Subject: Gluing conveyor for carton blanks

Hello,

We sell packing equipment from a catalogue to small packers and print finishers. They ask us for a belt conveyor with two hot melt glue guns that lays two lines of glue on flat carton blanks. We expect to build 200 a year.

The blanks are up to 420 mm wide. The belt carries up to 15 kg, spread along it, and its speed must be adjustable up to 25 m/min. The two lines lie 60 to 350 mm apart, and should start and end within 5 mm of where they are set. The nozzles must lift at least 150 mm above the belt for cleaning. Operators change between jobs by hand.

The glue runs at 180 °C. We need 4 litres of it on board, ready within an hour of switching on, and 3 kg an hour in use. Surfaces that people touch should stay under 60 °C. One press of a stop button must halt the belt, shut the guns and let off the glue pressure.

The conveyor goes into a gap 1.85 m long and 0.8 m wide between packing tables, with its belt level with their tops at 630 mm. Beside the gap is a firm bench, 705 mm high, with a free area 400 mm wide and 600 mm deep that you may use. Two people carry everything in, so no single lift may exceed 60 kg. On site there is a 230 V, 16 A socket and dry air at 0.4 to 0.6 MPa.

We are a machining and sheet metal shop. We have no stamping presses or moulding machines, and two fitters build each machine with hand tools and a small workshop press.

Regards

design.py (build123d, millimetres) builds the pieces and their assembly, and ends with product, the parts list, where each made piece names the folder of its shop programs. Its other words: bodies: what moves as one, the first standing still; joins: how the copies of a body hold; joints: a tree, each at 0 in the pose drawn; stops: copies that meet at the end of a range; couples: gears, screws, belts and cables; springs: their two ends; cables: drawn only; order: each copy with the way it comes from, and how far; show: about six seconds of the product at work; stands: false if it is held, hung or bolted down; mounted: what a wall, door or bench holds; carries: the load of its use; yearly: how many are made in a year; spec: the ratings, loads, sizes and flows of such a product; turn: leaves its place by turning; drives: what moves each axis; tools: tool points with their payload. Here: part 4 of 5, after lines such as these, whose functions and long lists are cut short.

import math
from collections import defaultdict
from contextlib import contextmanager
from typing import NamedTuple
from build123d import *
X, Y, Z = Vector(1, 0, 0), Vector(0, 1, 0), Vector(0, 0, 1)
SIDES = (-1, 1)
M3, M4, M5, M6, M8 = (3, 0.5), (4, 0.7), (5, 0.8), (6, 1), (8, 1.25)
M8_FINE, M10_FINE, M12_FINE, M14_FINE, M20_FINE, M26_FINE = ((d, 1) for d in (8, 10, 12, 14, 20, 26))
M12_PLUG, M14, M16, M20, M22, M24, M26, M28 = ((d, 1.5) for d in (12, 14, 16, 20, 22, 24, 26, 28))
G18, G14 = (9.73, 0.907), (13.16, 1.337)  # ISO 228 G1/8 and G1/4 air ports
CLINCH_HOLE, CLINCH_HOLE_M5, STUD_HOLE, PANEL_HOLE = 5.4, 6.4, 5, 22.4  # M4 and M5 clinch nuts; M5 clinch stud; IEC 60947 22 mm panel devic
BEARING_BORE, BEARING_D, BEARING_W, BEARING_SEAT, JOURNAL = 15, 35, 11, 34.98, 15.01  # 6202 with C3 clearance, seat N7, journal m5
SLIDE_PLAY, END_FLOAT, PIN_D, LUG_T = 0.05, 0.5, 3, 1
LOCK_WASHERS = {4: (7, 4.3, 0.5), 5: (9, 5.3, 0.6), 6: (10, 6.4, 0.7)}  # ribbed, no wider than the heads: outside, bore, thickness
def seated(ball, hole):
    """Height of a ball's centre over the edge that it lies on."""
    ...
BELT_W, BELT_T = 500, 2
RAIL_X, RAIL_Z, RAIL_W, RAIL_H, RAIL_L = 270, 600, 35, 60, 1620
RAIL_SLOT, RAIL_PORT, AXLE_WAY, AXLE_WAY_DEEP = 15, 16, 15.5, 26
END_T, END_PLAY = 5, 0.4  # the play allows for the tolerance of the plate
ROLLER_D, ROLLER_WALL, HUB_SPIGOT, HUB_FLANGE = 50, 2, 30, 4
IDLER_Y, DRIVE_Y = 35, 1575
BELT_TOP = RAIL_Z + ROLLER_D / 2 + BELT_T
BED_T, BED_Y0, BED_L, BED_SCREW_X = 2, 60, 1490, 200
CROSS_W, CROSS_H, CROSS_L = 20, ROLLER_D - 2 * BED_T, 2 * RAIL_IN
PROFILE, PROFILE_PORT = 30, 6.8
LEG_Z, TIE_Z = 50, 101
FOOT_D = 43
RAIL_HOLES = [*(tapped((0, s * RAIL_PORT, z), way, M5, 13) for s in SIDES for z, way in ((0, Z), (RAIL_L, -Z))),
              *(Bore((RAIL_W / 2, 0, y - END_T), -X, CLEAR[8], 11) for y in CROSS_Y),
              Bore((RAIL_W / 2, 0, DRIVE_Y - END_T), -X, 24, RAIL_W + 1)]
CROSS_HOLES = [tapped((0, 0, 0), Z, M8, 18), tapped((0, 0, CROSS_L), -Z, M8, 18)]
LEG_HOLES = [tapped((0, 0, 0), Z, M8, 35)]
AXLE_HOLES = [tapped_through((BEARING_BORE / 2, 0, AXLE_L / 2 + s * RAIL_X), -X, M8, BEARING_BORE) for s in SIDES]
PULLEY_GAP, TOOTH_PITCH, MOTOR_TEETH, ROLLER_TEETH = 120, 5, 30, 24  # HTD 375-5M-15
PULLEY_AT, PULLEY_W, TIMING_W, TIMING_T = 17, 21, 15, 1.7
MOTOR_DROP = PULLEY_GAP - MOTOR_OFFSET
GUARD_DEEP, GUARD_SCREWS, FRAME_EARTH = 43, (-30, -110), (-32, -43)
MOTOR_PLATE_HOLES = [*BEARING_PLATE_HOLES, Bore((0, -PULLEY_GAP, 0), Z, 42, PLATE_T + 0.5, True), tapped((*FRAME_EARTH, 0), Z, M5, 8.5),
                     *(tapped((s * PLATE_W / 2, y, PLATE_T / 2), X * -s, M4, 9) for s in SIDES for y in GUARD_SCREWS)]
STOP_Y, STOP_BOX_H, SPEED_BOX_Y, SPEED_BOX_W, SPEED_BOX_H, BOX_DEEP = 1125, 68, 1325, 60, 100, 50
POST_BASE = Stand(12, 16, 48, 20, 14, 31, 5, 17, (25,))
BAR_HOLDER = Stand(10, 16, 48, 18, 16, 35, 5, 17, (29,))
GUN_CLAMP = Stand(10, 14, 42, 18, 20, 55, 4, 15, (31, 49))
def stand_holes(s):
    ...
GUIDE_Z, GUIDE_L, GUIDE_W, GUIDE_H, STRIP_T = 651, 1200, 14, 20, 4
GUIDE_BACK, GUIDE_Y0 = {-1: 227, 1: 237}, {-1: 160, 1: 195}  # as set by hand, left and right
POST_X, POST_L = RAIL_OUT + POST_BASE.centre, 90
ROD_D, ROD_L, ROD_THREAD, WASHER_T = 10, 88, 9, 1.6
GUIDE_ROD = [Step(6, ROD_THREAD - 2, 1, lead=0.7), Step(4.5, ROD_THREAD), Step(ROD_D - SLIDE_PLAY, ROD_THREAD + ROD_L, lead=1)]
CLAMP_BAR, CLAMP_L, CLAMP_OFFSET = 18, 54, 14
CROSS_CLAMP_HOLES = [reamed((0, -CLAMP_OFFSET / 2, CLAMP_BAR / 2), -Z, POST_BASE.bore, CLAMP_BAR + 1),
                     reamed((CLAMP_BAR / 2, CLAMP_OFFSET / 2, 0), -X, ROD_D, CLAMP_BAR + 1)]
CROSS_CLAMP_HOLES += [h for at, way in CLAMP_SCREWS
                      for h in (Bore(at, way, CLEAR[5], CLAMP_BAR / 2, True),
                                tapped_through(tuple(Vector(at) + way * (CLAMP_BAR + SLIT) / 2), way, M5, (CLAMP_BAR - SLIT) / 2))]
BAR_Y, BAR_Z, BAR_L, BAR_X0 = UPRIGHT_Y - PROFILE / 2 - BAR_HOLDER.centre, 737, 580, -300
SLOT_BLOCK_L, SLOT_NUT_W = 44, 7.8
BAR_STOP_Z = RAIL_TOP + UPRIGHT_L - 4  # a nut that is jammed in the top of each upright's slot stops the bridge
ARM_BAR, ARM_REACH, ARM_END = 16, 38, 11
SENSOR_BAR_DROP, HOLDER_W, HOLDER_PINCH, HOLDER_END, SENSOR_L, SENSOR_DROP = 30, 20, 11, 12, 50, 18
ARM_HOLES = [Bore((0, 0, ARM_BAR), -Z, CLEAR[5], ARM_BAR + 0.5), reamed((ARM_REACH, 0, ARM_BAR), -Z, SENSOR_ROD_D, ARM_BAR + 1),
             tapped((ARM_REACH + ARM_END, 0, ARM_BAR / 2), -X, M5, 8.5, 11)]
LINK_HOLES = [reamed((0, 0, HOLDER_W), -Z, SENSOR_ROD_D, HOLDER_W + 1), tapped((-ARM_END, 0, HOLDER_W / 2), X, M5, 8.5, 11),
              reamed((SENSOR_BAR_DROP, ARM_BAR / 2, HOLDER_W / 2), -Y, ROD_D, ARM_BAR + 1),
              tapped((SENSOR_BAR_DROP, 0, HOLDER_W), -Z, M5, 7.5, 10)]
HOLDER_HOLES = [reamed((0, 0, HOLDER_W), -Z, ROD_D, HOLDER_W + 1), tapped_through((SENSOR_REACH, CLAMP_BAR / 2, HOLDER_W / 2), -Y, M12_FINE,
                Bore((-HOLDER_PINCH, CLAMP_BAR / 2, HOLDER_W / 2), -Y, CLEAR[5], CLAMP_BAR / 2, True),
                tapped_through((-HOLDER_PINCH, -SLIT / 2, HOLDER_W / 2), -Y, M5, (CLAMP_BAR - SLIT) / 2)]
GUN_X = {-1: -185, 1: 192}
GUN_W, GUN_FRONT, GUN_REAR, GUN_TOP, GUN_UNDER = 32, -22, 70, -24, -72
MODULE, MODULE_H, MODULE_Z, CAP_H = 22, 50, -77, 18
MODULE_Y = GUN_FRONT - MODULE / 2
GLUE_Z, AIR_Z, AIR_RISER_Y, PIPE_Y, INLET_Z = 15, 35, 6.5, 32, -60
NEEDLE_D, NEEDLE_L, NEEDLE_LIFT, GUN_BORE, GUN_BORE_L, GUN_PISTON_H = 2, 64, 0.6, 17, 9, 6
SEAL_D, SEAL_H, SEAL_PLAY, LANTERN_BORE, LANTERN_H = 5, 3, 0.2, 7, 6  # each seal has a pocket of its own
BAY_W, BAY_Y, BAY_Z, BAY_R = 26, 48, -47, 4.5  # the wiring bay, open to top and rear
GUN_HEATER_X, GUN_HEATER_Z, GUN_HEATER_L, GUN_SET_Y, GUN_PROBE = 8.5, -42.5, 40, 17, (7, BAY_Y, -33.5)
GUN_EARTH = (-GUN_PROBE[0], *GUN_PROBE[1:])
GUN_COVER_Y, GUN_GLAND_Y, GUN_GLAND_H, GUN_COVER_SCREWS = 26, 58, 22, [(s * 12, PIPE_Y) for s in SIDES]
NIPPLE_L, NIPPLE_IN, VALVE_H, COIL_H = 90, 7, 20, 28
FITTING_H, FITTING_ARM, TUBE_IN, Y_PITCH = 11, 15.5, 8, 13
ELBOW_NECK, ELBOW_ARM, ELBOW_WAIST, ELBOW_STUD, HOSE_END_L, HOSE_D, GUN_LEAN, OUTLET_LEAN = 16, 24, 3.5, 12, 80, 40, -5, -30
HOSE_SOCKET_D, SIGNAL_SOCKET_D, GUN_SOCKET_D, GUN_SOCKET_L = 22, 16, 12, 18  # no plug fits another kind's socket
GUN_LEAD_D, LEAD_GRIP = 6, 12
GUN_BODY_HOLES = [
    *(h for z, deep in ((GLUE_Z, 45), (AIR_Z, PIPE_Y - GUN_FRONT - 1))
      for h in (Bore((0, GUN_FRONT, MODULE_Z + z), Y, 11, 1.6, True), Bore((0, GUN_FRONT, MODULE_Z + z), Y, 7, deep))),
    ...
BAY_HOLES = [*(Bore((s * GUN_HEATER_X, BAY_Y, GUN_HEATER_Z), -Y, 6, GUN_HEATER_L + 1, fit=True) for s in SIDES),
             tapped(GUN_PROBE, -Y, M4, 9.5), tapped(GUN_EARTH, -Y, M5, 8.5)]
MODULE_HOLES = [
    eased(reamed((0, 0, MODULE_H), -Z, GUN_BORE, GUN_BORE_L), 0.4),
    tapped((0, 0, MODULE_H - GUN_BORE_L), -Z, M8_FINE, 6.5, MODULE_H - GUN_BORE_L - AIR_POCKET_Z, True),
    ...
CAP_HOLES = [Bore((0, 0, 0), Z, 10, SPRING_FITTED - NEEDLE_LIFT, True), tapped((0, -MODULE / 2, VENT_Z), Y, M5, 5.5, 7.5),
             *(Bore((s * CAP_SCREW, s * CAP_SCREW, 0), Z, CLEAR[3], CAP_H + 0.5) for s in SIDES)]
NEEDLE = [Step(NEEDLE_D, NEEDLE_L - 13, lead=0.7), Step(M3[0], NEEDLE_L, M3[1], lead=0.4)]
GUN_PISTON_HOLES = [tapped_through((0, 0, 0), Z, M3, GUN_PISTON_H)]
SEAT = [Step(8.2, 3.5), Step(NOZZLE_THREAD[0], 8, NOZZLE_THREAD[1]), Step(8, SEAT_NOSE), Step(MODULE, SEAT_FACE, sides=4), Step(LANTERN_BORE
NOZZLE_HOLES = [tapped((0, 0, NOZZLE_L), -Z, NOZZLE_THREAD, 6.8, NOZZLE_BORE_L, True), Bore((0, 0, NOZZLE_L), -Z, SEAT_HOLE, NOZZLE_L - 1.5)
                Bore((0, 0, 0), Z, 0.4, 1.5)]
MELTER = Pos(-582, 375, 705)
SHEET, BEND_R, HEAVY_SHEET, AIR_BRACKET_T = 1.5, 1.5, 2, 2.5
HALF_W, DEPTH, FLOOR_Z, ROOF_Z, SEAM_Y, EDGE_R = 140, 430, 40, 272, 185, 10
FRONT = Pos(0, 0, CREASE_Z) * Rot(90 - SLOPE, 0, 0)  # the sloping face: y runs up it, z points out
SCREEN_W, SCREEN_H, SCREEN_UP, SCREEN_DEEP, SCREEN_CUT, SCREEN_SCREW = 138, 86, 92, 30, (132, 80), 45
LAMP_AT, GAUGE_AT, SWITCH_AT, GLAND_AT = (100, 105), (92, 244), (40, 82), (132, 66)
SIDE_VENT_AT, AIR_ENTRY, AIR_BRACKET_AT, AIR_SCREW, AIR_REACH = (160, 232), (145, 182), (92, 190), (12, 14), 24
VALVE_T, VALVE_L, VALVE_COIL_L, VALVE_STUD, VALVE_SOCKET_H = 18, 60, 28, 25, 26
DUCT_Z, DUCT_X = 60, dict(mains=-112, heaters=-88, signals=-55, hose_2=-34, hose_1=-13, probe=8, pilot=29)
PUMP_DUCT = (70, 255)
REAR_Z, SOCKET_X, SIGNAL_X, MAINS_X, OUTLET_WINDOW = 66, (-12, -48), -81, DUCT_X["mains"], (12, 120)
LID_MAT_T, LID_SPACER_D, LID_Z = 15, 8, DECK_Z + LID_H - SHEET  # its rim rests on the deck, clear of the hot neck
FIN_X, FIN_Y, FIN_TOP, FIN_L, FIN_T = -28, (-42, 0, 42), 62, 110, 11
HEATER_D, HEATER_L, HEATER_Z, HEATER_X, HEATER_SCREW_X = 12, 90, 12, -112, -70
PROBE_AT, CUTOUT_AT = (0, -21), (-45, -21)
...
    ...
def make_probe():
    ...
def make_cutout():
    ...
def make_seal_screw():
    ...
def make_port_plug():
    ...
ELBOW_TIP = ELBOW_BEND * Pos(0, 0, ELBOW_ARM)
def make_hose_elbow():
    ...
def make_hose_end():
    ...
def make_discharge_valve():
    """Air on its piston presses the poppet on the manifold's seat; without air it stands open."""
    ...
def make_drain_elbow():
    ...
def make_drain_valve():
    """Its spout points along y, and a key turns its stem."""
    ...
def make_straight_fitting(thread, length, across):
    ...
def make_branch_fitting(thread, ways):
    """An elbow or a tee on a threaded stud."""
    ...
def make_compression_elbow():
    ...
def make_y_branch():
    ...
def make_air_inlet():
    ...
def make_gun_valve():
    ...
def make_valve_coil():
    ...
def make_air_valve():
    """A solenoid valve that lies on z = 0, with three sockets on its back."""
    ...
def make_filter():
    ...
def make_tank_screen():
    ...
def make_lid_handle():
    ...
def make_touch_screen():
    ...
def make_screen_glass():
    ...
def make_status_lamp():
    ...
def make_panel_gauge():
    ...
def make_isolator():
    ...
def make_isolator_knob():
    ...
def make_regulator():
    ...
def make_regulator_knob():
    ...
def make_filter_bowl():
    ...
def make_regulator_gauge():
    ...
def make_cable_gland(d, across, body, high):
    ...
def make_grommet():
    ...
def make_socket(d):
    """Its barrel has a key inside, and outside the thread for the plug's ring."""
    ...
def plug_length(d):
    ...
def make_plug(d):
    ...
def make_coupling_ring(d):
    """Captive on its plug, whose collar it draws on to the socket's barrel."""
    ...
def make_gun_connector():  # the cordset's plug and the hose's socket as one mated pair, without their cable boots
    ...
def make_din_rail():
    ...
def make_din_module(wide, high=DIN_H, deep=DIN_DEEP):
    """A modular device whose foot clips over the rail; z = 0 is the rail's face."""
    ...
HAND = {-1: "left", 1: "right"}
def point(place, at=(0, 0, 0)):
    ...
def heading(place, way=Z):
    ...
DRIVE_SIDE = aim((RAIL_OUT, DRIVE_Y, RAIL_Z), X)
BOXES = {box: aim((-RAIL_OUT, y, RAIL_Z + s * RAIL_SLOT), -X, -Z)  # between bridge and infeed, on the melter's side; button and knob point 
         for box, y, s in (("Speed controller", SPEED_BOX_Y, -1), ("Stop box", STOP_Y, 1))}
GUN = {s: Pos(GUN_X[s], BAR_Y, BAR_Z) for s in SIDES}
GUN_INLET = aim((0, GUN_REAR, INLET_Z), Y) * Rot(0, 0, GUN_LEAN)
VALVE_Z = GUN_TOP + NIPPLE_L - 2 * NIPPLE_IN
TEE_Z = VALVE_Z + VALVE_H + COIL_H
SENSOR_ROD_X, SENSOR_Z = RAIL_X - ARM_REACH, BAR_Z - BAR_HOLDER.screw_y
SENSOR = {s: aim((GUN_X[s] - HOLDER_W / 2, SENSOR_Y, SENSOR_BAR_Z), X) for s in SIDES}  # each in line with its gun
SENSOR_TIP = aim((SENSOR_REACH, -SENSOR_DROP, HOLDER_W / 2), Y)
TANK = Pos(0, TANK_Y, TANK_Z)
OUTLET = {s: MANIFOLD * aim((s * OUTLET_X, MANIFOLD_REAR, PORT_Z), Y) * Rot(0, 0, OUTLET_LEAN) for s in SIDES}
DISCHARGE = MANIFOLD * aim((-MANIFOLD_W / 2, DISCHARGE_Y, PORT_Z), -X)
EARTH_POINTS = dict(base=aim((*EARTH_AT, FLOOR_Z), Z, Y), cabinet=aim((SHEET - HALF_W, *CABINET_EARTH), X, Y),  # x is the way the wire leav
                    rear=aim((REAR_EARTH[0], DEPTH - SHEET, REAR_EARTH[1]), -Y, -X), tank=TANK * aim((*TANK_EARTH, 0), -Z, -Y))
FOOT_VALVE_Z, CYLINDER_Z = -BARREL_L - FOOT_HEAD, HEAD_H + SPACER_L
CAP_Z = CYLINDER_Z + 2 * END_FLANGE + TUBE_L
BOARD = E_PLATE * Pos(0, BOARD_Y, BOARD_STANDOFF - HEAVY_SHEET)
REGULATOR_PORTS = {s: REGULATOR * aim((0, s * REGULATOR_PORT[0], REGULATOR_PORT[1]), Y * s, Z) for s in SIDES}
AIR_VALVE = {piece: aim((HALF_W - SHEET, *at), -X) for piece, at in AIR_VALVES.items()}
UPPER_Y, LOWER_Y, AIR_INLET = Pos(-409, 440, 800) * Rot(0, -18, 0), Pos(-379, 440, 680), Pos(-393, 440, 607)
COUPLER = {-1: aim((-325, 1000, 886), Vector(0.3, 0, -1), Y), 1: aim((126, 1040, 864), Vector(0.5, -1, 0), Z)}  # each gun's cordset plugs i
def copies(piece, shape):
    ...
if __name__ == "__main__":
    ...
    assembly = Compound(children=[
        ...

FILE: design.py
        *copies("Plunger", make_plunger()),  # Plunger
        *copies("Pump rod", make_pump_rod()),  # Pump rod
        *copies("Rod gland", make_rod_gland()),  # Rod gland
        *copies("Switch collar", make_switch_collar()),  # Switch collar
        *copies("Transfer pipe", make_transfer_pipe()),  # Transfer pipe
        *copies("Cylinder spacer", make_cylinder_spacer()),  # Cylinder spacer
        *copies("Cylinder base", make_cylinder_base()),  # Cylinder base
        *copies("Cylinder cap", make_cylinder_cap()),  # Cylinder cap
        *copies("Cylinder tube", make_cylinder_tube()),  # Cylinder tube
        *copies("Air piston", make_air_piston()),  # Air piston
        *copies("Valve bracket", make_valve_bracket()),  # Valve bracket
        *copies("Cap screw M3x6", make_screw("ISO4762 M3x6")),  # Cap screw M3x6
        *copies("Cap screw M3x10", make_screw("ISO4762 M3x10")),  # Cap screw M3x10
        *copies("Cap screw M3x25", make_screw("ISO4762 M3x25")),  # Cap screw M3x25
        *copies("Cap screw M3x30", make_screw("ISO4762 M3x30")),  # Cap screw M3x30
        *copies("Cap screw M4x16", make_screw("ISO4762 M4x16")),  # Cap screw M4x16
        *copies("Cap screw M5x12", make_screw("ISO4762 M5x12")),  # Cap screw M5x12
        *copies("Cap screw M5x16", make_screw("ISO4762 M5x16")),  # Cap screw M5x16
        *copies("Cap screw M5x30", make_screw("ISO4762 M5x30")),  # Cap screw M5x30
        *copies("Cap screw M5x40", make_screw("ISO4762 M5x40")),  # Cap screw M5x40
        *copies("Cap screw M6x12", make_screw("ISO4762 M6x12")),  # Cap screw M6x12
        *copies("Cap screw M6x16", make_screw("ISO4762 M6x16")),  # Cap screw M6x16
        *copies("Cap screw M6x45", make_screw("ISO4762 M6x45")),  # Cap screw M6x45
        *copies("Cap screw M6x60", make_screw("ISO4762 M6x60")),  # Cap screw M6x60
        *copies("Cap screw M6x100", make_screw("ISO4762 M6x100")),  # Cap screw M6x100
        *copies("Button screw M3x6", make_screw("ISO7380 M3x6")),  # Button screw M3x6
        *copies("Button screw M4x8", make_screw("ISO7380 M4x8")),  # Button screw M4x8
        *copies("Button screw M4x25", make_screw("ISO7380 M4x25")),  # Button screw M4x25
        *copies("Button screw M5x8", make_screw("ISO7380 M5x8")),  # Button screw M5x8
        *copies("Button screw M8x50", make_screw("ISO7380 M8x50")),  # Button screw M8x50
        *copies("Countersunk screw M3x10", make_screw("ISO10642 M3x10")),  # Countersunk screw M3x10
        *copies("Set screw M4x6", make_screw("ISO4026 M4x6")),  # Set screw M4x6
        *copies("Set screw M5x6", make_screw("ISO4026 M5x6")),  # Set screw M5x6
        *copies("Panel screw", make_screw("ISO7380 M4x8")),  # Panel screw
        *copies("Clamp screw", make_screw("ISO4762 M5x18")),  # Clamp screw
        *copies("Take-up screw", make_screw("ISO4762 M8x70")),  # Take-up screw
        *copies("Slot block", make_slot_block()),  # Slot block
        *copies("Tie rod", make_screw("ROD M6x150")),  # Tie rod
        *copies("Thin nut M3", make_nut("ISO4035 M3")),  # Thin nut M3
        *copies("Nut M5", make_nut("ISO4032 M5")),  # Nut M5
        *copies("Nut M6", make_nut("ISO4032 M6")),  # Nut M6
        *copies("Lock nut M3", make_nut("ISO10511 M3")),  # Lock nut M3
        *copies("Lock nut M6", make_nut("ISO10511 M6")),  # Lock nut M6
        *copies("Nut M8", make_nut("ISO4032 M8")),  # Nut M8
        *copies("Lock nut M8", make_nut("ISO10511 M8")),  # Lock nut M8
        *copies("Switch nut", make_nut("ISO4035 M8x1")),  # Switch nut
        *copies("Piston nut", make_nut("ISO4035 M10x1")),  # Piston nut
        *copies("Sensor nut", make_nut("ISO4035 M12x1")),  # Sensor nut
        *copies("Gun gland nut", make_nut("lock nut M12x1.5")),  # Gun gland nut
        *copies("Gland nut", make_nut("lock nut M16x1.5")),  # Gland nut
        *copies("Panel nut", make_nut("panel nut M22x1.5")),  # Panel nut
        *copies("Ring nut", make_nut("ring nut M28x1.5")),  # Ring nut
        *copies("Washer M6", tube(12, 6.4, WASHER_T)),  # Washer M6
        *copies("Lock washer M4", tube(*LOCK_WASHERS[4])),  # Lock washer M4
        *copies("Lock washer M5", tube(*LOCK_WASHERS[5])),  # Lock washer M5
        *copies("Lock washer M6", tube(*LOCK_WASHERS[6])),  # Lock washer M6
        *copies("Clinch nut M4", make_clinch_nut(4, CLINCH_HOLE, 7.9)),  # Clinch nut M4
        *copies("Clinch nut M5", make_clinch_nut(5, CLINCH_HOLE_M5, 8.7)),  # Clinch nut M5
        *copies("Earth stud", tube(STUD_HOLE, 0, 10)),  # Earth stud
        *copies("Valve stud", tube(M3[0], 0, 25)),  # Valve stud
        *copies("Lid spacer", tube(LID_SPACER_D, 4.3, LID_MAT_T)),  # Lid spacer
        *copies("Strip pin", tube(PIN_D, 0, 8)),  # Strip pin
        *copies("Lock pin", tube(LOCK_PIN_D, 0, 16)),  # Lock pin
        *copies("Plate standoff", tube(7.1, 4, E_STANDOFF)),  # Plate standoff
        *copies("Board standoff", tube(4.2, 3, BOARD_STANDOFF)),  # Board standoff
        *copies("Slot nut M3", make_slot_nut(3)),  # Slot nut M3
        *copies("Slot nut M5", make_slot_nut(5)),  # Slot nut M5
        *copies("Slot nut M6", make_slot_nut(6)),  # Slot nut M6
        *copies("Corner bracket", make_corner_bracket()),  # Corner bracket
        *copies("Levelling foot", make_levelling_foot()),  # Levelling foot
        *copies("Foot pad", tube(FOOT_D - 1, 0, 4)),  # Foot pad
        *copies("Bearing outer ring", make_bearing_ring(inner=False)),  # Bearing outer ring
        *copies("Bearing inner ring", make_bearing_ring(inner=True)),  # Bearing inner ring
        *copies("Belt", make_belt()),  # Belt
        *copies("Timing belt", make_timing_belt()),  # Timing belt
        *copies("Roller pulley", make_pulley(ROLLER_TEETH)),  # Roller pulley
        *copies("Motor pulley", make_pulley(MOTOR_TEETH)),  # Motor pulley
        *copies("Key", make_key()),  # Key
        *copies("Gearmotor", make_gearmotor()),  # Gearmotor
        *copies("Gearmotor shaft", make_motor_shaft()),  # Gearmotor shaft
        *copies("Speed controller", make_speed_controller()),  # Speed controller
        *copies("Stop box", make_stop_box()),  # Stop box
        *copies("Stop button", make_stop_button()),  # Stop button
        *copies("Carton blank", make_carton_blank()),  # Carton blank
        *copies("Part sensor", tube(12, 0, SENSOR_L)),  # Part sensor
        *copies("Stroke switch", tube(8, 0, STROKE_SWITCH_L)),  # Stroke switch
        *copies("Gun heater", tube(6, 0, GUN_HEATER_L)),  # Gun heater
        *copies("Tank heater", tube(HEATER_D, 0, HEATER_L)),  # Tank heater
        *copies("Temperature probe", make_probe()),  # Temperature probe
        *copies("Tank cut-out", make_cutout()),  # Tank cut-out
        *copies("Needle seal", tube(SEAL_D, NEEDLE_D, SEAL_H)),  # Needle seal
        *copies("Rod seal", tube(LIP_D, PUMP_ROD_D, LIP_H)),  # Rod seal
        *copies("Rod bush", tube(BUSH_D, PUMP_ROD_D, BUSH_L)),  # Rod bush
        *copies("Wear band", tube(AIR_BORE - 0.1, BAND_SEAT, 2.9)),  # Wear band
        *copies("Seal screw", make_seal_screw()),  # Seal screw
        *copies("Seat ring", make_o_ring(7, 1.5)),  # Seat ring
        *copies("Gun piston ring", make_o_ring(14, 1.5)),  # Gun piston ring
        *copies("Port ring", make_o_ring(7, 2)),  # Port ring
        *copies("Feed ring", make_o_ring(15, 2)),  # Feed ring
        *copies("Pipe ring", make_o_ring(11, 2)),  # Pipe ring
        *copies("Boss ring", make_o_ring(11.9, 1.98)),  # Boss ring
        *copies("Barrel ring", make_o_ring(24, 2)),  # Barrel ring
        *copies("Foot ring", make_o_ring(22, 2)),  # Foot ring
        *copies("Cylinder ring", make_o_ring(47, 2)),  # Cylinder ring
        *copies("Air piston ring", make_o_ring(45, 3)),  # Air piston ring
        *copies("Check ball", make_ball(CHECK_BALL)),  # Check ball
        *copies("Foot ball", make_ball(FOOT_BALL)),  # Foot ball
        *copies("Ball stop pin", tube(3, 0, 20)),  # Ball stop pin
        *copies("Port plug", make_port_plug()),  # Port plug
        *copies("Discharge valve", make_discharge_valve()),  # Discharge valve
        *copies("Drain elbow", make_drain_elbow()),  # Drain elbow
        *copies("Drain valve", make_drain_valve()),  # Drain valve
        *copies("Glue filter", make_filter()),  # Glue filter
        *copies("Tank screen", make_tank_screen()),  # Tank screen
        *copies("Hose elbow", make_hose_elbow()),  # Hose elbow
        *copies("Hose end", make_hose_end()),  # Hose end
        *copies("Air nipple", tube(G18[0], 6, NIPPLE_L)),  # Air nipple

        *copies("Gun valve", make_gun_valve()),  # Gun valve
        *copies("Valve coil", make_valve_coil()),  # Valve coil
        *copies("Pump valve", make_air_valve()),  # Pump valve
        *copies("Dump valve", make_air_valve()),  # Dump valve
        *copies("Vent fitting", make_straight_fitting(M5, 4, 11)),  # Vent fitting
        *copies("Air tee", make_branch_fitting(G18, SIDES)),  # Air tee
        *copies("Air elbow", make_branch_fitting(G18, [-1])),  # Air elbow
        *copies("Hot air elbow", make_compression_elbow()),  # Hot air elbow
        *copies("Regulator elbow", make_branch_fitting(G14, [-1])),  # Regulator elbow
        *copies("Y branch", make_y_branch()),  # Y branch
        *copies("Air inlet", make_air_inlet()),  # Air inlet
        *copies("Lid handle", make_lid_handle()),  # Lid handle
        *copies("Touch screen", make_touch_screen()),  # Touch screen
        *copies("Screen glass", make_screen_glass()),  # Screen glass
        *copies("Status lamp", make_status_lamp()),  # Status lamp
        *copies("Panel gauge", make_panel_gauge()),  # Panel gauge
        *copies("Panel gauge dial", tube(31, 0, 1)),  # Panel gauge dial
        *copies("Isolator", make_isolator()),  # Isolator
        *copies("Isolator knob", make_isolator_knob()),  # Isolator knob
        *copies("Regulator", make_regulator()),  # Regulator
        *copies("Regulator knob", make_regulator_knob()),  # Regulator knob
        *copies("Filter bowl", make_filter_bowl()),  # Filter bowl
        *copies("Regulator gauge", make_regulator_gauge()),  # Regulator gauge
        *copies("Regulator dial", tube(31, 0, 1)),  # Regulator dial
        *copies("Cable gland", make_cable_gland(M16[0], 19, 21.2, 25)),  # Cable gland
        *copies("Gun gland", make_cable_gland(M12_PLUG[0], 15, 16.7, GUN_GLAND_H)),  # Gun gland
        *copies("Grommet", make_grommet()),  # Grommet
        *copies("Panel socket", make_socket(HOSE_SOCKET_D)),  # Panel socket
        *copies("Signal socket", make_socket(SIGNAL_SOCKET_D)),  # Signal socket
        *copies("Gun connector", make_gun_connector()),  # Gun connector
        *copies("Cable plug", make_plug(HOSE_SOCKET_D)),  # Cable plug
        *copies("Signal plug", make_plug(SIGNAL_SOCKET_D)),  # Signal plug
        *copies("Coupling ring", make_coupling_ring(HOSE_SOCKET_D)),  # Coupling ring
        *copies("Small coupling ring", make_coupling_ring(SIGNAL_SOCKET_D)),  # Small coupling ring
        *copies("Earth lug", tube(11, 5.3, 1)),  # Earth lug
        *copies("DIN rail", make_din_rail()),  # DIN rail
        *copies("Terminal block", make_din_module(29, 50, 40)),  # Terminal block
        *copies("Breaker", make_din_module(35.5)),  # Breaker
        *copies("Contactor", make_din_module(35.5)),  # Contactor
        *copies("Power supply", make_din_module(35)),  # Power supply
        *copies("Heater relay", make_din_module(17.5)),  # Heater relay
    ])


# ================================================================ product
def male(thread, start, end):
    return {"male": True, "d": thread[0], "pitch": thread[1], "from": list(start), "to": list(end)}


def female(thread, start, end):
    return {**male(thread, start, end), "male": False}


def made(piece, material, finish, holes=(), steps=()):
    threads = [female(h.thread, h.at, Vector(h.at) + h.way * h.thread[2]) for h in holes if h.thread]
    threads += [male((s.d, s.pitch), (0, 0, z), (0, 0, s.to)) for z, s in zip([0, *(s.to for s in steps)], steps) if s.pitch]
    return piece, {"folder": piece.lower().replace(" ", "_").replace("-", "_"), "material": material, "finish": finish, **({"threads": threads} if threads else {})}


def bought(piece, name, finish=None, grams=None, threads=None, **more):
    return piece, {key: value for key, value in dict(bought=name, finish=finish, grams=grams, threads=threads, **more).items() if value}


def on(place, *points, body="frame"):
    """Points of a cable in the frame `place`: x, y, z, and a heading if it matters."""
    return [[body, point(place, p[:3]), *(heading(place, way) for way in p[3:])] for p in points]


def line(d, finish, *runs):
    return {"d": d, "finish": finish, "through": [p for run in runs for p in run]}


def joint(name, kind, parent, at, axis, moves=None, **more):
    return {"name": name, "type": kind, "on": parent, "moves": moves or name, "at": list(at), "axis": list(axis), **more}


ALUMINIUM, EXTRUSION, STEEL_SHEET, GALVANISED = "aluminium 6061-T6", "aluminium 6063-T6", "steel DC01", "galvanised steel DX51D"
ANODISED, GUN_FINISH, STAINLESS = "anodised aluminium", "#8f8471 anodised aluminium", "stainless steel"
TEAL, CREAM, BLACK, BLUE = "#0b97a8 paint", "#e6e4d8 paint", "black paint", "#2a6be0 plastic"
FOOT = "levelling foot M8 x 50, pad 43"
SEALED_BEARING = "ball bearing 6202-2RS C3, 15 x 35 x 11"
HOSE_CONNECTOR, SIGNAL_CONNECTOR = "keyed 12-pole cable plug 250 V 5 A", "keyed 8-pole cable plug 30 V 2 A"
GEARMOTOR = "AC gear motor 230 V 120 W, 90 mm flange, 1:10, with tacho and thermal protector"
STOP = "latching emergency stop switch in a box, 2 NC"
GUN_VALVE = "3/2 solenoid valve 24 V 5 W, G1/8, high temperature"
SCREEN = "4.3 inch touch screen 24 V 4 W, RS-485"
PANEL_GAUGE = "panel pressure gauge 36 mm, 0 to 1 MPa, with push-in tee"
ISOLATOR = "two-pole rotary isolator switch 230 V 20 A, 22 mm mounting"
AIR_SET = "filter regulator G1/4 with gauge, 0.05 to 0.85 MPa"
WORLD = Location()
PUMP_AXIS = MELTER * PUMP
MODULE_AXIS = {s: GUN[s] * Pos(0, MODULE_Y, MODULE_Z) for s in SIDES}
GUN_TRAVEL = GUN_X[1] - GUN_X[-1] - GUN_W
GUIDE_OUT = {s: RAIL_X - PROFILE / 2 - GUIDE_BACK[s] for s in SIDES}
GUIDE_IN = {s: GUIDE_BACK[s] - GUIDE_W - STRIP_T - MODULE / 2 - s * GUN_X[s] for s in SIDES}
GUIDE_RISE = [BELT_TOP + GUIDE_H / 2 - GUIDE_Z, RAIL_Z + RAIL_SLOT - POST_BASE.thick / 2 + POST_L - GUIDE_Z - CLAMP_BAR / 2]
BAR_RISE = round(BAR_STOP_Z - (SLOT_NUT_W + SLOT_BLOCK_L) / 2 - BAR_Z, 1)
GUN_OUT = {s: min(GUIDE_IN[s], RAIL_X - ARM_REACH - ARM_END - GUN_W / 2 - s * GUN_X[s]) for s in SIDES}
SENSOR_TRAVEL = GUN_X[1] - GUN_X[-1] - HOLDER_W
SENSOR_OUT = {s: SENSOR_ROD_X - ARM_BAR / 2 - HOLDER_W / 2 - s * GUN_X[s] for s in SIDES}
TAKE_UP = [round(END_T + END_PLAY + NUTS["ISO10511 M8"][2] + BEARING_BORE / 2 - IDLER_Y, 1), round(BED_Y0 - seated(ROLLER_D, CROSS_H) - IDLER_Y, 1)]
FEED_PER_DEGREE = math.radians(ROLLER_D / 2 + BELT_T)

# ---------------------------------------------------------------- hoses, air tubes and wiring
CORD, AIR_TUBE, LIVE, NEUTRAL, EARTH, SIGNAL = "black rubber", "#c9ccd0 plastic", "brown plastic", "blue plastic", "green plastic", "grey plastic"
TERMINAL_Y, LOOM_Y = 132, 92  # the row of terminal screws, and the loom in front of the devices
GUN_BODY = {s: f"{HAND[s]} gun" for s in SIDES}
FITTING_TIP = aim((-FITTING_ARM, 0, FITTING_H), -X)


def leave(place, body="frame"):
    return on(place, (0, 0, 0, Z), body=body)


def enter(place, body="frame"):
    return on(place, (0, 0, 0, -Z), body=body)


def terminal(x, side, high=DIN_H):
    """On the upper (1) or lower (-1) face of a device on the DIN rail."""
    return MELTER * aim((x, TERMINAL_Y, DIN_Y + side * high / 2), Z * side)


def plug(name):
    return MELTER * BOARD * Pos(*BOARD_PLUGS[name], BOARD_T)


def duct(name, dx=0, dz=0):
    return on(MELTER, (DUCT_X[name] + dx, SEAM_Y + 12, DUCT_Z + dz, -Y), (DUCT_X[name] + dx, SEAM_Y - 6, DUCT_Z + dz, -Y))


def up_to_board(x, name):
    return on(MELTER, (x, LOOM_Y + 28, DUCT_Z - 4), ((x + BOARD_PLUGS[name][0]) / 2, LOOM_Y, DIN_Y), (BOARD_PLUGS[name][0], LOOM_Y + 22, 176)) + enter(plug(name))


def jumper(finish, a, b, side, high=DIN_H):
    return line(2.5, finish, leave(terminal(a, side)), on(MELTER, ((a + b) / 2, TERMINAL_Y - 6, DIN_Y + side * (DIN_H / 2 + 14))), enter(terminal(b, side, high)))


def branch(place, s):
    """The floor of a Y connector's left (-1), right (1) or single (0) socket."""
    return place * (Pos(s * Y_PITCH / 2, 0, FITTING_ARM - TUBE_IN) if s else aim((0, 0, TUBE_IN - FITTING_ARM), -Z))


def from_pump(dx, dz, high):
    """Along the pump head, down through the deck and forward through the bulkhead."""
    x, z = PUMP_DUCT[0] + dx, PUMP_DUCT[1] + dz
    return on(MELTER, (42, 305, high), (42, 255, high), (x, 219 + dz / 2, 290), (x, 218 + dz / 2, 270), (x, SEAM_Y + 8, z, -Y), (x, SEAM_Y - 20, z, -Y))


def valve_port(piece, k):
    return MELTER * AIR_VALVE[piece] * Pos(k * Y_PITCH, 0, VALVE_SOCKET_H - TUBE_IN)


def valve_lead(piece):
    return leave(MELTER * AIR_VALVE[piece] * Pos((VALVE_L + VALVE_COIL_L) / 2, 0, VALVE_T - 1))


def box_entry(box, s, dz=0):
    """In the end of a control box that faces the outfeed (1) or the infeed (-1)."""
    high = STOP_BOX_H if box == "Stop box" else SPEED_BOX_H
    return BOXES[box] * aim((dz, s * high / 2, BOX_DEEP / 2), Y * s)


HOSE_TIP = ELBOW_TIP * Pos(0, 0, HOSE_END_L)
# Both hoses are 1.5 m long over their ends, and loop to the rear in wide bends
HOSE_ARCH = {-1: [(-648, 990, 912), (-722, 1117, 935), (-709, 1270, 945), (-602, 1379, 945), (-465, 1399, 925), (-348, 1339, 878),
                  (-284, 1232, 833), (-229, 1095, 826)],
             1: [(-530, 1002, 928), (-499, 1130, 978), (-425, 1248, 973), (-295, 1326, 947), (-159, 1350, 914), (-12, 1321, 879),
                 (100, 1224, 848), (160, 1083, 827)]}
GUN_TEE = {s: GUN[s] * Pos(0, PIPE_Y, TEE_Z) for s in SIDES}
COIL_PLUG = {s: GUN[s] * aim((0, PIPE_Y - 18, VALVE_Z + VALVE_H + 6), -Z) for s in SIDES}
REAR_PLUGS = [MELTER * aim((x, DEPTH + plug_length(HOSE_SOCKET_D), REAR_Z), Y) for x in sorted(SOCKET_X)]
SIGNAL_PLUG = MELTER * aim((SIGNAL_X, DEPTH + plug_length(SIGNAL_SOCKET_D), REAR_Z), Y)
HOSE_LEAD_BOW = {-1: [(-326, 1305, 866), (-335, 1150, 905), (-343, 1020, 938)],
                 1: [(-53, 1330, 888), (-85, 1325, 880), (-105, 1302, 869), (-90, 1277, 863), (-58, 1270, 863), (-5, 1250, 869), (80, 1145, 868)]}
HOSE_LEAD = {s: on(WORLD, *HOSE_LEAD_BOW[s]) + on(COUPLER[s], (0, 0, LEAD_GRIP - GUN_SOCKET_L, Z)) for s in SIDES}
CORDSET_BOW = {-1: [(-298, 990, 835), (-280, 975, 870), (-260, 950, 912), (-224, 905, 888), (-202, 870, 845)], 1: [(176, 925, 856), (190, 872, 828)]}
GLAND_FOOT = (0, GUN_GLAND_Y, GUN_TOP + SHEET - 8)
BAY_LEADS = [*((3, "silicone", [(v * GUN_HEATER_X, BAY_Y, GUN_HEATER_Z, Y), (v * 4.5, 56.5, -40)]) for v in SIDES),
             (1.2, "white PTFE", [(GUN_PROBE[0], BAY_Y + 10, GUN_PROBE[2], Y), (7.5, 63.5, -35.5), (7, 65.5, -41), (4, 62.5, -45), (1, 58, -44), (0, 56, -38.5)])]
CORDSET = {s: on(COUPLER[s], (0, 0, plug_length(GUN_SOCKET_D) - LEAD_GRIP, Z)) + on(WORLD, *CORDSET_BOW[s])
           + on(GUN[s], (0, GUN_GLAND_Y, GUN_TOP + SHEET + GUN_GLAND_H, -Z), (*GLAND_FOOT, -Z), body=GUN_BODY[s]) for s in SIDES}
SENSOR_BACK = {s: enter(SENSOR[s] * SENSOR_TIP * Pos(0, 0, SENSOR_L), f"{HAND[s]} sensor") for s in SIDES}
SWITCH_BACK = MELTER * aim((HALF_W - 36, *SWITCH_AT), -X)
LEAD_BOW = (12, -35, 85)
SPLICE = (-262, 985, 905)  # where the gun loom divides
EARTH_TERMINAL = terminal(DIN_X["terminals"] + 9, -1, 50)
NEUTRAL_TERMINAL = terminal(DIN_X["terminals"] + 4, -1, 50)
UNDER_BED = (on(MELTER, (15, 118, 50), (HALF_W - 20, *GLAND_AT, X), (HALF_W + 28, *GLAND_AT, X))
             + on(WORLD, (-362, 507, 725), (-338, 510, 600), (-290, 600, 500), (-235, 850, 500), (-238, 1050, 505)))

CABLES = [
    # heated hoses and their leads
    *(line(HOSE_D, CORD, leave(MELTER * OUTLET[s] * HOSE_TIP), on(WORLD, *HOSE_ARCH[s]), enter(GUN[s] * GUN_INLET * HOSE_TIP, GUN_BODY[s])) for s in SIDES),
    *(line(8, CORD, leave(socket), on(socket, LEAD_BOW), on(WORLD, HOSE_ARCH[s][0])) for s, socket in zip(SIDES, REAR_PLUGS)),
    *(line(GUN_LEAD_D, CORD, run[s]) for run in (HOSE_LEAD, CORDSET) for s in SIDES),
    # in each gun's bay: both leads of a heater run in one silicone-coated glass sleeve, and the probe's twisted PTFE pair curls round under the gland
    *(line(d, finish, on(GUN[s], *way, (*GLAND_FOOT, Z), body=GUN_BODY[s])) for s in SIDES for d, finish, way in BAY_LEADS),
    # each gun's earth core: from its lug through cordset, hose, lead and socket to the earth terminal
    *(cable for k, s in enumerate(SIDES) for cable in (
        line(2.5, EARTH, CORDSET[s], on(GUN[s] * Pos(*GUN_EARTH), (6, 7.5, -2), (3.9, 1.5, -3.9, -Y), body=GUN_BODY[s])),
        line(2.5, EARTH, leave(REAR_PLUGS[k]), on(REAR_PLUGS[k], LEAD_BOW), on(WORLD, *HOSE_ARCH[s][:6]), HOSE_LEAD[s][-3:]),
        line(2.5, EARTH, on(MELTER, (SOCKET_X[k], DEPTH - 14, REAR_Z - 6, -Y), (DUCT_X[f"hose_{k + 1}"] - 11, 346, DUCT_Z - 4.5)), duct(f"hose_{k + 1}", 0, -4.5),
             on(MELTER, (-65, 155, 48)), enter(EARTH_TERMINAL)))),
    # air: inlet, regulator, supply gauge, guns, pump
    line(6, AIR_TUBE, leave(AIR_INLET * Pos(0, 0, FITTING_ARM - TUBE_IN)), enter(branch(LOWER_Y, 0))),
    line(6, AIR_TUBE, leave(branch(LOWER_Y, -1)), enter(branch(UPPER_Y, 0))),
    line(6, AIR_TUBE, leave(branch(UPPER_Y, -1)), enter(MELTER * REGULATOR_PORTS[-1] * FITTING_TIP)),
    line(6, AIR_TUBE, leave(branch(UPPER_Y, 1)), on(MELTER, (188, 80, 140), (188, 125, 143), (HALF_W + 6, AIR_ENTRY[0], AIR_ENTRY[1] + 3.2, -X),
         (HALF_W - 8, AIR_ENTRY[0], AIR_ENTRY[1] + 3.2, -X), (104, 100, 205), (100, 76, 228), (HALF_W - 16, *GAUGE_AT, X))),
    line(6, AIR_TUBE, leave(branch(LOWER_Y, 1)), on(WORLD, (-340, 455, 742), (-305, 470, 700), (-312, 500, 620), (-345, 560, 585), (-365, 620, 640),
         (-335, 700, 745), (-362, 760, 895), (-310, 850, 950), (-255, 872, 900)), enter(GUN_TEE[-1] * FITTING_TIP, GUN_BODY[-1])),
    line(6, AIR_TUBE, leave(GUN_TEE[-1] * Rot(0, 0, 180) * FITTING_TIP, GUN_BODY[-1]), on(WORLD, (-10, 930, 795)), enter(GUN_TEE[1] * FITTING_TIP, GUN_BODY[1])),
    line(6, AIR_TUBE, leave(MELTER * REGULATOR_PORTS[1] * FITTING_TIP),
         on(MELTER, (166, 140, 132), (170, 158, 150), (HALF_W + 6, AIR_ENTRY[0], AIR_ENTRY[1] - 3.2, -X), (HALF_W - 8, AIR_ENTRY[0], AIR_ENTRY[1] - 3.2, -X),
            (100, 118, 176), (84, 94, 145)), enter(valve_port("Dump valve", 1))),
    line(6, AIR_TUBE, leave(valve_port("Dump valve", 0)), on(MELTER, (92, 72, 138)), enter(valve_port("Pump valve", 0))),
    line(6, AIR_TUBE, leave(MELTER * DISCHARGE * Pos(0, 0, DISCHARGE_L) * FITTING_TIP), on(MELTER, (14, 265, 60)), duct("pilot"),
         on(MELTER, (50, 105, 60), (82, 62, 92)), enter(valve_port("Dump valve", -1))),
    *(line(6, AIR_TUBE, on(PUMP_AXIS, (-FITTING_ARM, PORT_FLAT + FITTING_H, z, -X), (-37, 52 + 2 * s, (z + 60) / 2)), from_pump(3 * s, 0, 312 + 9 * s),
           on(MELTER, (PUMP_DUCT[0] + 4 + 4 * s, 122, 244), (84, 76 + s * Y_PITCH, 196)), enter(valve_port("Pump valve", s)))
      for s, z in zip(SIDES, (CYLINDER_Z + END_FLANGE / 2, CAP_Z - END_FLANGE / 2))),
    # mains: cord, terminals, isolator, breaker, contactor, 24 V supply, relays, earth
    line(8, CORD, on(MELTER, (MAINS_X, DEPTH + 160, 6), (MAINS_X, DEPTH + 30, REAR_Z, -Y), (MAINS_X, DEPTH - 14, REAR_Z, -Y)), duct("mains"),
         enter(terminal(DIN_X["terminals"] - 9, -1, 50))),
    line(7, CORD, leave(terminal(DIN_X["terminals"], -1, 50)), on(MELTER, (-90, 80, 60), (0, 40, 70)), enter(SWITCH_BACK)),
    line(7, CORD, leave(SWITCH_BACK * Pos(7.5, 0)), on(MELTER, (20, 65, 62), (-50, 105, 52)), enter(terminal(DIN_X["breaker"], -1))),
    *(line(3, EARTH, on(MELTER * EARTH_POINTS[name], (5.5, 0, 2, X)), way, enter(EARTH_TERMINAL)) for name, way in (
        ("base", on(MELTER, (-80, 114, 50))), ("cabinet", on(MELTER, (-112, 125, 72))),
        ("rear", on(MELTER, (-82, 405, 78), (-92, 330, 55), (-91, 235, 55)) + duct("heaters", -2, -2.5)),
        ("tank", on(MELTER, (-32, 240, 72), (-72, 212, 60)) + duct("heaters", 2, -2.5)))),
    jumper(LIVE, DIN_X["breaker"] + 9, DIN_X["contactor"], 1), jumper(NEUTRAL, DIN_X["breaker"] - 9, DIN_X["terminals"], 1, 50),
    jumper(LIVE, DIN_X["contactor"], DIN_X["supply"] - 4, 1), jumper(NEUTRAL, DIN_X["breaker"] - 9, DIN_X["supply"] - 12, 1),
    jumper(NEUTRAL, DIN_X["breaker"] - 9, DIN_X["contactor"] + 10, 1), *(jumper(LIVE, DIN_X["contactor"], x - 4, -1) for x in RELAY_X),
    # relay, cut-out, tank heaters and back to neutral; probe; hose sockets
    line(3, LIVE, on(MELTER * TANK * Pos(*CUTOUT_AT), (4, 0, -14, -Z), (-3, -24, -30)), duct("signals", 3.5), on(MELTER, (0, 150, 48)),
         enter(terminal(RELAY_X[0] + 4, -1))),
    *(cable for k, y in enumerate(FIN_Y) for cable in (
        line(2.5, LIVE, on(MELTER * TANK, (HEATER_X, y + 2, HEATER_Z, -X), (-122, y + 3, 0), (-100, y, -20), (CUTOUT_AT[0] - 4, CUTOUT_AT[1], -14, Z))),
        line(2.5, NEUTRAL, on(MELTER * TANK, (HEATER_X, y - 2, HEATER_Z, -X), (-122, y - 4, 0), (-102, y - 25, -16)), duct("heaters", 3 * (k - 1), 2),
             enter(NEUTRAL_TERMINAL)))),
    line(3, SIGNAL, on(MELTER * TANK, (*PROBE_AT, -10, -Z), (10, -45, -26)), duct("probe"), up_to_board(DUCT_X["probe"], "probe")),
    *(cable for k, name in enumerate(("hose_1", "hose_2")) for cable in (
        line(5, CORD, on(MELTER, (SOCKET_X[k] + 2, DEPTH - 14, REAR_Z, -Y), (DUCT_X[name] - 8, 346, DUCT_Z)), duct(name, 3),
             on(MELTER, (RELAY_X[2 * k + 1] - 10, 145, 54)), enter(terminal(RELAY_X[2 * k + 1] + 9, -1))),
        line(2.5, NEUTRAL, on(MELTER, (SOCKET_X[k], DEPTH - 14, REAR_Z + 6, -Y), (DUCT_X[name] - 11, 346, DUCT_Z + 4.5)), duct(name, 0, 4.5),
             on(MELTER, (-65, 160, 54)), enter(NEUTRAL_TERMINAL)),
        line(4, SIGNAL, on(MELTER, (SOCKET_X[k] - 4, DEPTH - 14, REAR_Z, -Y), (DUCT_X[name] - 14, 346, DUCT_Z)), duct(name, -3), up_to_board(DUCT_X[name], name)))),
    line(5, SIGNAL, on(MELTER, (SIGNAL_X, DEPTH - 14, REAR_Z, -Y), (DUCT_X["signals"], 385, DUCT_Z), (DUCT_X["signals"] - 3, 280, DUCT_Z)),
         duct("signals", -3), up_to_board(DUCT_X["signals"], "signals")),
    # 24 V and signals in the cabinet
    *(line(3, SIGNAL, leave(terminal(x, 1)), on(MELTER, ((x + BOARD_PLUGS[name][0]) / 2, TERMINAL_Y + 6, 182)), enter(plug(name)))
      for x, name in ((DIN_X["supply"] + 10, "supply"), (DIN_X["contactor"] - 10, "stop"), *((x, "relays") for x in RELAY_X))),
    line(5, SIGNAL, on(MELTER * FRONT, (-25, SCREEN_UP + 26, -SCREEN_DEEP + 0.5, -Z)), enter(plug("screen"))),
    line(4, CORD, on(MELTER, (*LAMP_AT, ROOF_Z - 22, -Z), (65, 122, 230)), enter(plug("lamp"))),
    # both stroke switch leads lie on top of the air tubes, which hold them off the tank top's edge
    *(line(3, CORD, on(PUMP_AXIS, (0, 58, BRACKET_Z + z, Y), (-22, 68, BRACKET_Z + z)), from_pump(1.5 * s, 4.5, 312 + 1.5 * s),
           on(MELTER, (64, 140, 247)), enter(plug("pump")))
      for s, z in zip(SIDES, STROKE_SWITCH_Z)),
    line(3, CORD, valve_lead("Pump valve"), on(MELTER, (108, 112, 190), (66, 134, 228)), enter(plug("pump"))),
    line(3, CORD, valve_lead("Dump valve"), on(MELTER, (117, 114, 136), (112, 104, 182), (50, 112, 215), (-8, 135, 232)), enter(plug("air"))),
    # gun valves and part sensors
    line(6, CORD, leave(SIGNAL_PLUG), on(WORLD, (-640, 1010, 825), (-570, 1180, 920), (-440, 1230, 935), (-330, 1130, 945), SPLICE)),
    line(4, CORD, on(WORLD, SPLICE, (-228, 880, 830), (-205, 815, 785)), enter(COIL_PLUG[-1], GUN_BODY[-1])),
    line(4, CORD, on(WORLD, SPLICE, (-170, 900, 790), (0, 880, 765), (160, 815, 785)), enter(COIL_PLUG[1], GUN_BODY[1])),
    # the left sensor's lead passes round the upright, and keeps the slack for its travel in a loop behind the sensor bar
    line(4, CORD, on(WORLD, SPLICE, (-222, 880, 790)), on(WORLD, (-224, 800, 768), (-250, 772, 761), (-282, 770, 734), (-292, 800, 690), (-292, 870, 690),
         (-255, 970, 752), (-245, 1085, 750), (-215, 1115, 750), (-185, 1085, 750), (-185, 1035, 750), body="bridge"), SENSOR_BACK[-1]),
    line(4, CORD, on(WORLD, SPLICE, (-165, 940, 790), (0, 950, 745), (150, 900, 775)), on(WORLD, (222, 815, 772), (246, 776, 770), (268, 770, 764),
         (258, 770, 750), (236, 790, 756), (226, 880, 752), (205, 995, 760), body="bridge"), SENSOR_BACK[1]),
    # belt drive, its run and speed cores, and the stop button with its pair of cores; the earth core leaves the cord under the bed for the conveyor's own lug
    line(8, CORD, leave(terminal(DIN_X["contactor"] + 10, -1)), UNDER_BED, on(WORLD, (-305, 1190, 535)), enter(box_entry("Speed controller", 1, 18))),
    line(4, SIGNAL, leave(plug("belt")), on(MELTER, (14, 112, 200), (15, LOOM_Y, DIN_Y), (30, 105, 56), (HALF_W - 20, *GLAND_AT, X), (HALF_W, *GLAND_AT, X))),
    line(3, SIGNAL, leave(plug("stop")), on(MELTER, (-50, 110, 176), (-40, LOOM_Y - 6, DIN_Y), (-10, 92, 62), (HALF_W - 20, *GLAND_AT, X), (HALF_W, *GLAND_AT, X))),
    line(7, CORD, leave(box_entry("Speed controller", 1, -10)), enter(box_entry("Stop box", -1, 20))),  # the stop loop's pair, and the run core there and back
    line(7, CORD, leave(box_entry("Speed controller", -1, 18)), on(WORLD, (-290, 1415, 530), (-100, 1440, 500)), on(DRIVE_SIDE, (-66, -MOTOR_DROP, -125, X))),
    line(2.5, EARTH, leave(EARTH_TERMINAL), UNDER_BED, on(WORLD, (150, 1380, 520)), on(DRIVE_SIDE * Pos(*FRAME_EARTH), (-40, -4, -12), (-5.5, 0, -1.5, X))),
]


def cycle(feed, glue, stroke, seconds, foot=0, plunger=0):
    """The foot ball lifts on the up stroke, the plunger's on the way down."""
    return {"move": {"drive roller": feed / FEED_PER_DEGREE, "feed": feed, "pump": stroke, "foot ball": foot * BALL_LIFT, "plunger ball": plunger * BALL_LIFT,
                     **{f"{HAND[s]} needle": glue * NEEDLE_LIFT for s in SIDES}}, "seconds": seconds, "steady": True}


product = {
    "name": "Inline two-gun hot melt dispenser with belt conveyor",
    "yearly": 200,
    "pieces": dict([
        made("Side rail", EXTRUSION, ANODISED, RAIL_HOLES),
        made("Cross member", EXTRUSION, ANODISED, CROSS_HOLES),
        made("Leg", EXTRUSION, ANODISED, LEG_HOLES),
        made("Tie", EXTRUSION, ANODISED),
        made("Spine", EXTRUSION, ANODISED),
        made("Upright", EXTRUSION, ANODISED),
        made("Slider bed", GALVANISED, "zinc steel"),
        made("End plate", ALUMINIUM, ANODISED),
        made("Take-up sleeve", "brass C360", "brass"),
        made("Roller tube", "stainless steel 304", STAINLESS),
        made("Idler hub", "stainless steel 303", STAINLESS),
        made("Axle spacer", "brass C360", "brass"),
        made("Idler axle", "stainless steel 303", STAINLESS, AXLE_HOLES),
        made("Plain hub", "stainless steel 303", STAINLESS),
        made("Keyed hub", "stainless steel 303", STAINLESS),
        made("Bearing plate", ALUMINIUM, "aluminium"),
        made("Motor plate", ALUMINIUM, "aluminium", MOTOR_PLATE_HOLES),
        made("Drive guard", STEEL_SHEET, "light grey paint"),
        made("Post base", ALUMINIUM, ANODISED, stand_holes(POST_BASE)),
        made("Bar holder", ALUMINIUM, ANODISED, stand_holes(BAR_HOLDER)),
        made("Gun clamp", ALUMINIUM, ANODISED, stand_holes(GUN_CLAMP)),
        made("Cross clamp", ALUMINIUM, ANODISED, CROSS_CLAMP_HOLES),
        made("Guide post", "stainless steel 303", STAINLESS),
        made("Guide rod", "stainless steel 303", STAINLESS, (), GUIDE_ROD),
        made("Guide channel", EXTRUSION, ANODISED),
        made("Guide strip", "HDPE", "#19d9a0 plastic"),
        made("Left lead-in", "stainless steel 304", STAINLESS),
        made("Right lead-in", "stainless steel 304", STAINLESS),
        made("Crossbar", "stainless steel 304", STAINLESS),
        made("Sensor rod", "hardened shaft steel", "chrome"),
        made("Sensor arm", ALUMINIUM, ANODISED, ARM_HOLES),
        made("Sensor link", ALUMINIUM, ANODISED, LINK_HOLES),
        made("Sensor holder", ALUMINIUM, ANODISED, HOLDER_HOLES),
        made("Gun body", ALUMINIUM, ANODISED, GUN_BODY_HOLES + BAY_HOLES),
        made("Gun cover", "stainless steel 304", STAINLESS),
        made("Heat spacer", "phenolic laminate", "#d8d2bd plastic"),
        made("Gun module", ALUMINIUM, GUN_FINISH, MODULE_HOLES),

        made("Module cap", ALUMINIUM, GUN_FINISH, CAP_HOLES),
        made("Needle", "stainless steel 420", STAINLESS, (), NEEDLE),
        made("Gun piston", "brass C360", "brass", GUN_PISTON_HOLES),
        made("Lantern bush", "brass C360", "brass"),
        made("Valve seat", "stainless steel 420", STAINLESS, (), SEAT),
        made("Nozzle", "brass C360", "brass", NOZZLE_HOLES),
        made("Valve spring", "stainless steel 304", STAINLESS),
        made("Base plate", "mild steel S235", BLACK),
        made("Foot rail", "mild steel S235", BLACK),
        made("Cabinet left", STEEL_SHEET, TEAL),
        made("Cabinet right", STEEL_SHEET, TEAL),
        made("Cabinet band", STEEL_SHEET, TEAL),
        made("Front panel", STEEL_SHEET, CREAM),
        made("Screen clamp", GALVANISED, "zinc steel"),
        made("Housing side", STEEL_SHEET, CREAM),
        made("Bulkhead", GALVANISED, "zinc steel"),
        made("Rear panel", STEEL_SHEET, CREAM),
        made("Deck", STEEL_SHEET, CREAM),
        made("Cover side", STEEL_SHEET, TEAL),
        made("Cover front", STEEL_SHEET, TEAL),
        made("Cover back", STEEL_SHEET, TEAL),
        made("Cover angle", STEEL_SHEET, CREAM),
        made("Air bracket", "structural steel S355", "zinc steel"),
        made("Tank lid", "stainless steel 304", STAINLESS),
        made("Lid liner", "stainless steel 304", STAINLESS),
        made("Lid mat", "felt", "white felt"),  # glass-fibre felt
        made("Electrical plate", GALVANISED, "zinc steel"),
        made("Control board", "FR4", "green plastic"),
        made("Side mat", "felt", "white felt"),  # aerogel blanket: glass-fibre felt filled with silica aerogel
        made("End mat", "felt", "white felt"),  # aerogel blanket
        made("Top mat", "felt", "white felt"),  # aerogel blanket
        made("Head mat", "felt", "white felt"),  # aerogel blanket
        made("Floor mat", "felt", "white felt"),  # glass-fibre felt
        made("Tank", "aluminium A356", "aluminium", TANK_HOLES),
        made("Tank top", "aluminium 5052-H32", "aluminium", TOP_HOLES),
        made("Filler neck", EXTRUSION, "aluminium"),
        made("Tank pillar", "stainless steel 304", STAINLESS),
        made("Manifold", ALUMINIUM, ANODISED, MANIFOLD_HOLES),
        made("Pump head", ALUMINIUM, ANODISED, HEAD_HOLES),
        made("Pump barrel", "alloy steel 42CrMo4", "steel", BARREL_HOLES, BARREL),  # bar bought quenched and tempered
        made("Foot valve", "stainless steel 303", STAINLESS, (), FOOT_VALVE),
        made("Plunger", "alloy steel 42CrMo4", "steel"),
        made("Pump rod", "hardened shaft steel", "steel", (), PUMP_ROD),
        made("Rod gland", "phosphor bronze", "bronze", (), GLAND),
        made("Switch collar", "free-cutting steel 11SMnPb30", "blackened steel", COLLAR_HOLES),
        made("Transfer pipe", "stainless steel 304", STAINLESS, (), PIPE),
        made("Cylinder spacer", "stainless steel 304", STAINLESS),
        made("Cylinder base", ALUMINIUM, ANODISED, END_PORT),
        made("Cylinder cap", ALUMINIUM, ANODISED, END_PORT),
        made("Cylinder tube", ALUMINIUM, ANODISED),
        made("Air piston", ALUMINIUM, "aluminium", AIR_PISTON_HOLES),
        made("Valve bracket", GALVANISED, "zinc steel"),
        bought("Cap screw M3x6", "ISO4762 M3x6", "zinc steel"),
        bought("Cap screw M3x10", "ISO4762 M3x10", "zinc steel"),
        bought("Cap screw M3x25", "ISO4762 M3x25", "zinc steel"),
        bought("Cap screw M3x30", "ISO4762 M3x30", "zinc steel"),
        bought("Cap screw M4x16", "ISO4762 M4x16", "zinc steel"),
        bought("Cap screw M5x12", "ISO4762 M5x12", "zinc steel"),
        bought("Cap screw M5x16", "ISO4762 M5x16", "zinc steel"),
        bought("Cap screw M5x30", "ISO4762 M5x30", "zinc steel"),
        bought("Cap screw M5x40", "ISO4762 M5x40", "zinc steel"),
        bought("Cap screw M6x12", "ISO4762 M6x12", "zinc steel"),
        bought("Cap screw M6x16", "ISO4762 M6x16", "zinc steel"),
        bought("Cap screw M6x45", "ISO4762 M6x45", "zinc steel"),
        bought("Cap screw M6x60", "ISO4762 M6x60", "zinc steel"),
        bought("Cap screw M6x100", "ISO4762 M6x100", "zinc steel"),
        bought("Button screw M3x6", "ISO7380 M3x6", "zinc steel"),
        bought("Button screw M4x8", "ISO7380 M4x8", "zinc steel"),
        bought("Button screw M4x25", "ISO7380 M4x25", STAINLESS),
        bought("Button screw M5x8", "ISO7380 M5x8", "zinc steel"),
        bought("Button screw M8x50", "ISO7380 M8x50", "zinc steel"),
        bought("Countersunk screw M3x10", "ISO10642 M3x10", "zinc steel"),
        bought("Set screw M4x6", "ISO4026 M4x6", "zinc steel"),
        bought("Set screw M5x6", "ISO4026 M5x6", "zinc steel"),
        bought("Panel screw", "ISO7380 M4x8", "blackened steel"),
        bought("Clamp screw", "ISO4762 M5x18", "blackened steel"),
        bought("Take-up screw", "fully threaded socket head screw M8x70", "zinc steel", 29, [male(M8, (0, 0, 0), (0, 0, -70))]),
        bought("Slot block", "double slot nut 2 x M5, slot 8", "zinc steel", 26, [female(M5, (0, s * BAR_HOLDER.screw_y, -0.5), (0, s * BAR_HOLDER.screw_y, -7)) for s in SIDES]),
        bought("Tie rod", "ROD M6x150"),
        bought("Thin nut M3", "ISO4035 M3"),
        bought("Nut M5", "ISO4032 M5"),
        bought("Nut M6", "ISO4032 M6"),
        bought("Lock nut M3", "ISO10511 M3"),
        bought("Lock nut M6", "ISO10511 M6"),
        bought("Nut M8", "ISO4032 M8"),
        bought("Lock nut M8", "ISO10511 M8"),
        bought("Switch nut", "ISO4035 M8x1"),
        bought("Piston nut", "ISO4035 M10x1"),
        bought("Sensor nut", "ISO4035 M12x1"),
        bought("Gun gland nut", "lock nut M12x1.5", "zinc steel", 2, [female(M12_PLUG, (0, 0, 0), (0, 0, 3))]),
        bought("Gland nut", "lock nut M16x1.5", "zinc steel", 8, [female(M16, (0, 0, 0), (0, 0, 5))]),
        bought("Panel nut", "panel nut M22x1.5", "zinc steel", 8, [female(M22, (0, 0, 0), (0, 0, 5))]),
        bought("Ring nut", "ring nut M28x1.5", BLUE, 3, [female(M28, (0, 0, 0), (0, 0, 5))]),
        bought("Washer M6", "ISO7089 M6"),
        bought("Lock washer M4", "ribbed lock washer 4.3 x 7 x 0.5", "zinc steel", 0.1),
        bought("Lock washer M5", "ribbed lock washer 5.3 x 9 x 0.6", "zinc steel", 0.2),
        bought("Lock washer M6", "ribbed lock washer 6.4 x 10 x 0.7", "zinc steel", 0.3),
        bought("Clinch nut M4", "CLINCH M4"),
        bought("Clinch nut M5", "CLINCH M5"),
        bought("Earth stud", "STUD M5x10"),
        bought("Valve stud", "STUD M3x25"),
        bought("Lid spacer", "stainless spacer 4.3 x 8 x 15", STAINLESS, 4),
        bought("Strip pin", "grooved pin ISO 8740 3x8", "steel", 0.4),
        bought("Lock pin", "grooved pin ISO 8740 4x16", "steel", 1.6),
        bought("Plate standoff", "STANDOFF M4x14"),
        bought("Board standoff", "STANDOFF M3x10"),
        bought("Slot nut M3", "hammer nut M3, slot 8", "zinc steel", 4, [female(M3, (0, 0, -0.5), (0, 0, -7))]),
        bought("Slot nut M5", "hammer nut M5, slot 8", "zinc steel", 4, [female(M5, (0, 0, -0.5), (0, 0, -7))]),
        bought("Slot nut M6", "hammer nut M6, slot 8", "zinc steel", 4, [female(M6, (0, 0, -0.5), (0, 0, -7))]),
        bought("Corner bracket", "die-cast corner bracket 35 x 35 x 28", "aluminium", 26),
        bought("Levelling foot", FOOT, "chrome", 75, [male(M8, (0, 0, 25), (0, 0, LEG_Z + 25))]),
        bought("Foot pad", FOOT, "black rubber", 10),
        bought("Bearing outer ring", SEALED_BEARING, "steel", 27),
        bought("Bearing inner ring", SEALED_BEARING, "steel", 18),
        bought("Belt", "two-ply PVC conveyor belt 500 x 2 x 3240 with spiral lace joint", "#0b4a2e plastic", 3900, material="rubber"),  # PVC on polyester fabric
        bought("Timing belt", "timing belt HTD 375-5M-15", "black rubber", 22, material="rubber"),
        bought("Roller pulley", "timing pulley HTD 5M, 24 teeth, bore 15 with keyway", "aluminium", 50, [female(M5, (0, pulley_radius(ROLLER_TEETH), PULLEY_W / 2), (0, BEARING_BORE / 2, PULLEY_W / 2))]),
        bought("Motor pulley", "timing pulley HTD 5M, 30 teeth, bore 15 with keyway", "aluminium", 85, [female(M5, (0, pulley_radius(MOTOR_TEETH), PULLEY_W / 2), (0, BEARING_BORE / 2, PULLEY_W / 2))]),
        bought("Key", "parallel key DIN 6885 A 5x5x18", "steel", 3),
        bought("Gearmotor", GEARMOTOR, "dark grey paint", 4700),
        bought("Gearmotor shaft", GEARMOTOR, "steel", 80),
        bought("Speed controller", "motor speed controller 230 V for 120 W, with tacho input, 24 V run input and speed pulse output", "light grey plastic", 250),
        bought("Stop box", STOP, "yellow plastic", 130),
        bought("Stop button", STOP, "red plastic", 30),
        bought("Carton blank", "carton blank", "#b08d5e paint", 45, material="card", prop=True),
        bought("Part sensor", "diffuse photoelectric sensor M12x1, 24 V, NPN", "chrome", 25, [male(M12_FINE, (0, 0, 0), (0, 0, SENSOR_L))]),
        bought("Stroke switch", "inductive proximity sensor M8x1, 24 V, NPN, 140 C", "chrome", 14, [male(M8_FINE, (0, 0, 0), (0, 0, STROKE_SWITCH_L))]),
        bought("Gun heater", "cartridge heater 6 x 40, 230 V 85 W", STAINLESS, 6),
        bought("Tank heater", "cartridge heater 12 x 90, 230 V 400 W", STAINLESS, 50),
        bought("Temperature probe", "screw-in Pt1000 temperature sensor M4", STAINLESS, 4, [male(M4, (0, 0, 0), (0, 0, -7))]),
        bought("Tank cut-out", "ceramic thermal cut-out thermostat 230 C, 250 V 16 A, M4 stud", STAINLESS, 12, [male(M4, (0, 0, 0), (0, 0, -6))]),
        bought("Needle seal", "spring-loaded PTFE lip seal 2 x 5 x 3", "black plastic", 0.2, material="PTFE"),
        bought("Rod seal", "spring-loaded PTFE lip seal 14 x 22 x 6", "black plastic", 3, material="PTFE"),
        bought("Rod bush", "wrapped bush 14 x 16 x 10, steel lined with PTFE", "bronze", 3.5),
        bought("Wear band", "PTFE guide strip 1.5 x 3, cut for a 50 mm piston", "brown plastic", 2, material="PTFE", flexible=True),
